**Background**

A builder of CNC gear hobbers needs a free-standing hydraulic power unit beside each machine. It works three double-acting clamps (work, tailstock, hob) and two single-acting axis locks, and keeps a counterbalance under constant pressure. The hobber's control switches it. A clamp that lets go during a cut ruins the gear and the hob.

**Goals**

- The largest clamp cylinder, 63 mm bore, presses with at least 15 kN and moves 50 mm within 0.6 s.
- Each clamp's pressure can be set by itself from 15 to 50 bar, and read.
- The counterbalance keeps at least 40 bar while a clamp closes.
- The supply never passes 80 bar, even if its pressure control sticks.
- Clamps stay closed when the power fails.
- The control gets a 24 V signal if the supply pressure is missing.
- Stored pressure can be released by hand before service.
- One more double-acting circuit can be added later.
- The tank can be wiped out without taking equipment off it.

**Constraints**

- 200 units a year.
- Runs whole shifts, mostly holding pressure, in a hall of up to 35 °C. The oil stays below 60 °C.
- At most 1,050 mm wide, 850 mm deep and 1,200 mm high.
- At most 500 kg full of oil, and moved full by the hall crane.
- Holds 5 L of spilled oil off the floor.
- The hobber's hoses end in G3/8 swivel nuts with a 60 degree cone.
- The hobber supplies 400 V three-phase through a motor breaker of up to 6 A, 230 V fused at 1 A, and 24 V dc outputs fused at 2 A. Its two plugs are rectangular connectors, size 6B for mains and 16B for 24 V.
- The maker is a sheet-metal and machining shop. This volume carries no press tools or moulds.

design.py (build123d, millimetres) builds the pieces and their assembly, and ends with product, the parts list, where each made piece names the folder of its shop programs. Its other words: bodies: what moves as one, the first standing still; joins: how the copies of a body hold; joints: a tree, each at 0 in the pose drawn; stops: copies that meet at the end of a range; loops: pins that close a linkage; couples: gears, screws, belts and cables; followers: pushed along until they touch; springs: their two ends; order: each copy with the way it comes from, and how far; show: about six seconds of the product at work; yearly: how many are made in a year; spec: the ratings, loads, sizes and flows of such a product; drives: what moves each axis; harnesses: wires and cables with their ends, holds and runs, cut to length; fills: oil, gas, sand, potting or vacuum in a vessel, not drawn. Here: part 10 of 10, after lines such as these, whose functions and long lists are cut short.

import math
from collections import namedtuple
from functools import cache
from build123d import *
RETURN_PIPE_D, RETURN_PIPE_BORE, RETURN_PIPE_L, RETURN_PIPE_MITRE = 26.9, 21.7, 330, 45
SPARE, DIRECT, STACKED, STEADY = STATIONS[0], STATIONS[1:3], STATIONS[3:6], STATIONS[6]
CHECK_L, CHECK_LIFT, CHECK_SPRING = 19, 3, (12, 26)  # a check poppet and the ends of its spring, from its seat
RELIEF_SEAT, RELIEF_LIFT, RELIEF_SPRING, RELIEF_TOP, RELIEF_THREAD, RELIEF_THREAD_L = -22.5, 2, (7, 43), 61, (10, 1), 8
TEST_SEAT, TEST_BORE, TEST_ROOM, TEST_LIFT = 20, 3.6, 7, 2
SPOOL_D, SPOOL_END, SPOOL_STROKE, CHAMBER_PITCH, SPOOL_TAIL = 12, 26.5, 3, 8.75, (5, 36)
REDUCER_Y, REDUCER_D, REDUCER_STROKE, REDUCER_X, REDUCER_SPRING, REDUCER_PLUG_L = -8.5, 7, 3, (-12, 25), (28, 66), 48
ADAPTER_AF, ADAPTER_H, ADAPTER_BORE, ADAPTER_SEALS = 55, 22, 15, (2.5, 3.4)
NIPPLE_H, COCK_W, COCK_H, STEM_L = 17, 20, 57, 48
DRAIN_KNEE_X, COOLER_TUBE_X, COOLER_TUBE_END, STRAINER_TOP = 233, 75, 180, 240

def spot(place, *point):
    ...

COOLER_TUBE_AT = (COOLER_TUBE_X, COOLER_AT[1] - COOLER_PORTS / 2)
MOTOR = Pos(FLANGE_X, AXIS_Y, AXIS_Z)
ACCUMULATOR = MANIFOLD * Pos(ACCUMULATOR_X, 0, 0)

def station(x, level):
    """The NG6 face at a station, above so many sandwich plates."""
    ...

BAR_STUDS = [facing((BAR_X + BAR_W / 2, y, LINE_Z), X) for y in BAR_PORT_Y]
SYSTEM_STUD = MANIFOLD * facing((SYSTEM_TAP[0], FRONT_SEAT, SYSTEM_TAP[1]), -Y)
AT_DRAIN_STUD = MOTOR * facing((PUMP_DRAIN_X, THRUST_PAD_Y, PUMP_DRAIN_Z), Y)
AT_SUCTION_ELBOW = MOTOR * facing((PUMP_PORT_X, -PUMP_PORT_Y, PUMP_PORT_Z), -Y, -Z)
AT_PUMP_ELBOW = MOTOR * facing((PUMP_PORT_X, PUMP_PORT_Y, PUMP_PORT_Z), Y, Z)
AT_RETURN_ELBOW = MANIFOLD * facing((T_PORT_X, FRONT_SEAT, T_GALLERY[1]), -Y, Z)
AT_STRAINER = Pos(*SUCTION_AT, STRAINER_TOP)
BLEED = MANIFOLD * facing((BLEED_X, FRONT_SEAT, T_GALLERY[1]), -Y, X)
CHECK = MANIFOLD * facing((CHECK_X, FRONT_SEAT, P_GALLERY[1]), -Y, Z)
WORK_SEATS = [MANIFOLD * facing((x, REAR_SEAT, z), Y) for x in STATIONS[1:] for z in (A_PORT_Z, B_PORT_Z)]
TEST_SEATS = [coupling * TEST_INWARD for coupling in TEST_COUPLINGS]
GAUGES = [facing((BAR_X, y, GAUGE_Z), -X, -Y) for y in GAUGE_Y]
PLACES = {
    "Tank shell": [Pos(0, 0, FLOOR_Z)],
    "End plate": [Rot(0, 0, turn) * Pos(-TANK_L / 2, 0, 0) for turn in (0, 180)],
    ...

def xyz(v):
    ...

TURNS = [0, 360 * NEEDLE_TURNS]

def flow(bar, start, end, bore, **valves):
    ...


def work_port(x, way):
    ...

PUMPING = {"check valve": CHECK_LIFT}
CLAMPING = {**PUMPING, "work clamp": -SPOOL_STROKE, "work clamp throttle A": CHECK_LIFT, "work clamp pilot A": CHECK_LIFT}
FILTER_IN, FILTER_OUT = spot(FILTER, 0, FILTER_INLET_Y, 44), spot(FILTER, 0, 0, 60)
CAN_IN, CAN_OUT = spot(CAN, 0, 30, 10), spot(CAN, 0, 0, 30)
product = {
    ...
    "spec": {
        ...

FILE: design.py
        "flows": [  # a flow ends at a filter's porous medium, and the next starts behind it
            flow(0, spot(AT_STRAINER, 0, 0, -8), spot(AT_SUCTION_ELBOW, 0, 0, -7), 14),
            flow(60, AT_PUMP_ELBOW.position, FILTER_IN, 7),
            flow(60, FILTER_OUT, work_port(DIRECT[0], "A"), 4, open={**PUMPING, "shift lock": -SPOOL_STROKE}, shut={**PUMPING, "shift lock": 0}),
            flow(60, FILTER_OUT, work_port(STACKED[0], "A"), 3, open=CLAMPING, shut={**CLAMPING, "work clamp reducer": REDUCER_STROKE}),
            flow(50, work_port(STACKED[0], "B"), AT_RETURN_ELBOW.position, 1, open={"work clamp pilot B": CHECK_LIFT}, shut={"work clamp pilot B": 0}),
            *[flow(60, work_port(STACKED[0], way), spot(seat, 0, 0, -4), 1, open={f"work clamp test point {way}": TEST_LIFT}, shut={f"work clamp test point {way}": 0}) for way, seat in zip("AB", TEST_SEATS)],
            flow(75, spot(ACCUMULATOR, 0, 0, ADAPTER_H / 2), AT_RETURN_ELBOW.position, 3, open={"relief valve": RELIEF_LIFT}, shut={"relief valve": 0}),
            flow(75, AT_PUMP_ELBOW.position, AT_RETURN_ELBOW.position, 3, open={"pump relief valve": RELIEF_LIFT}, shut={"pump relief valve": 0}),
            flow(60, work_port(STEADY, "A"), AT_RETURN_ELBOW.position, 1, open={"bleed valve": TURNS[1]}, shut={"bleed valve": 0}),
            flow(60, spot(ACCUMULATOR, 0, 0, ADAPTER_H / 2), AT_RETURN_ELBOW.position, 2, open={"bleed valve": TURNS[1]}, shut={"bleed valve": 0}),
            flow(60, SYSTEM_STUD.position, spot(GAUGES[3], 0, -STEM_L, 0), 1, open={"cock 4": TURNS[1]}, shut={"cock 4": 0}),
            flow(60, BAR_STUDS[4].position, spot(GAUGES[4], 0, -STEM_L, 0), 1, open={"cock 5": TURNS[1]}, shut={"cock 5": 0}),
            flow(3, AT_RETURN_ELBOW.position, CAN_IN, 7),
            flow(3, CAN_OUT, spot(PLACES["Return pipe"][0], 0, 0, -RETURN_PIPE_L + 20), 7),
            flow(1, spot(AT_DRAIN_STUD, 0, 0, 0), (*COOLER_TUBE_AT, COOLER_TUBE_END + 5), 2),
        ],
        "mates": [
            *[["Manifold-1", "NG6 subplate", xyz(station(x, 0).position), [0, 0, 1]] for x in (SPARE, STACKED[0])],
            ["Valve body-1", "NG6 valve"],
            ["Work port-1", "G3/8 male", xyz(spot(PLACES["Work port"][0], 0, 0, 8)), [0, 1, 0]],
            ["Manifold-1", "G3/8 port", xyz(WORK_SEATS[0].position), [0, 1, 0]],
            ["Manifold-1", "G3/4 port", xyz(AT_RETURN_ELBOW.position), [0, -1, 0]],
            ["Drain boss-1", "G1/2 port"],
            ["Manifold-1", "cavity 08", xyz(BLEED.position), [0, -1, 0]],
            ["Manifold-1", "cavity 10", xyz(CHECK.position), [0, -1, 0]],
            ["Gauge bar-1", "G1/4 port", xyz(PLACES["Gauge nipple"][0].position), [0, 0, 1]],
            ["Blanking plate-1", "NG6 valve"],
            ["Valve coil-1", "coil A", xyz(PLACES["Coil plug"][0].position), [0, 0, 1]],
            ["Motor frame-1", "IEC 90L feet"],
            ["Pump body-1", "SAE A pump", xyz(MOTOR.position), [-1, 0, 0]],
        ],
    },
}
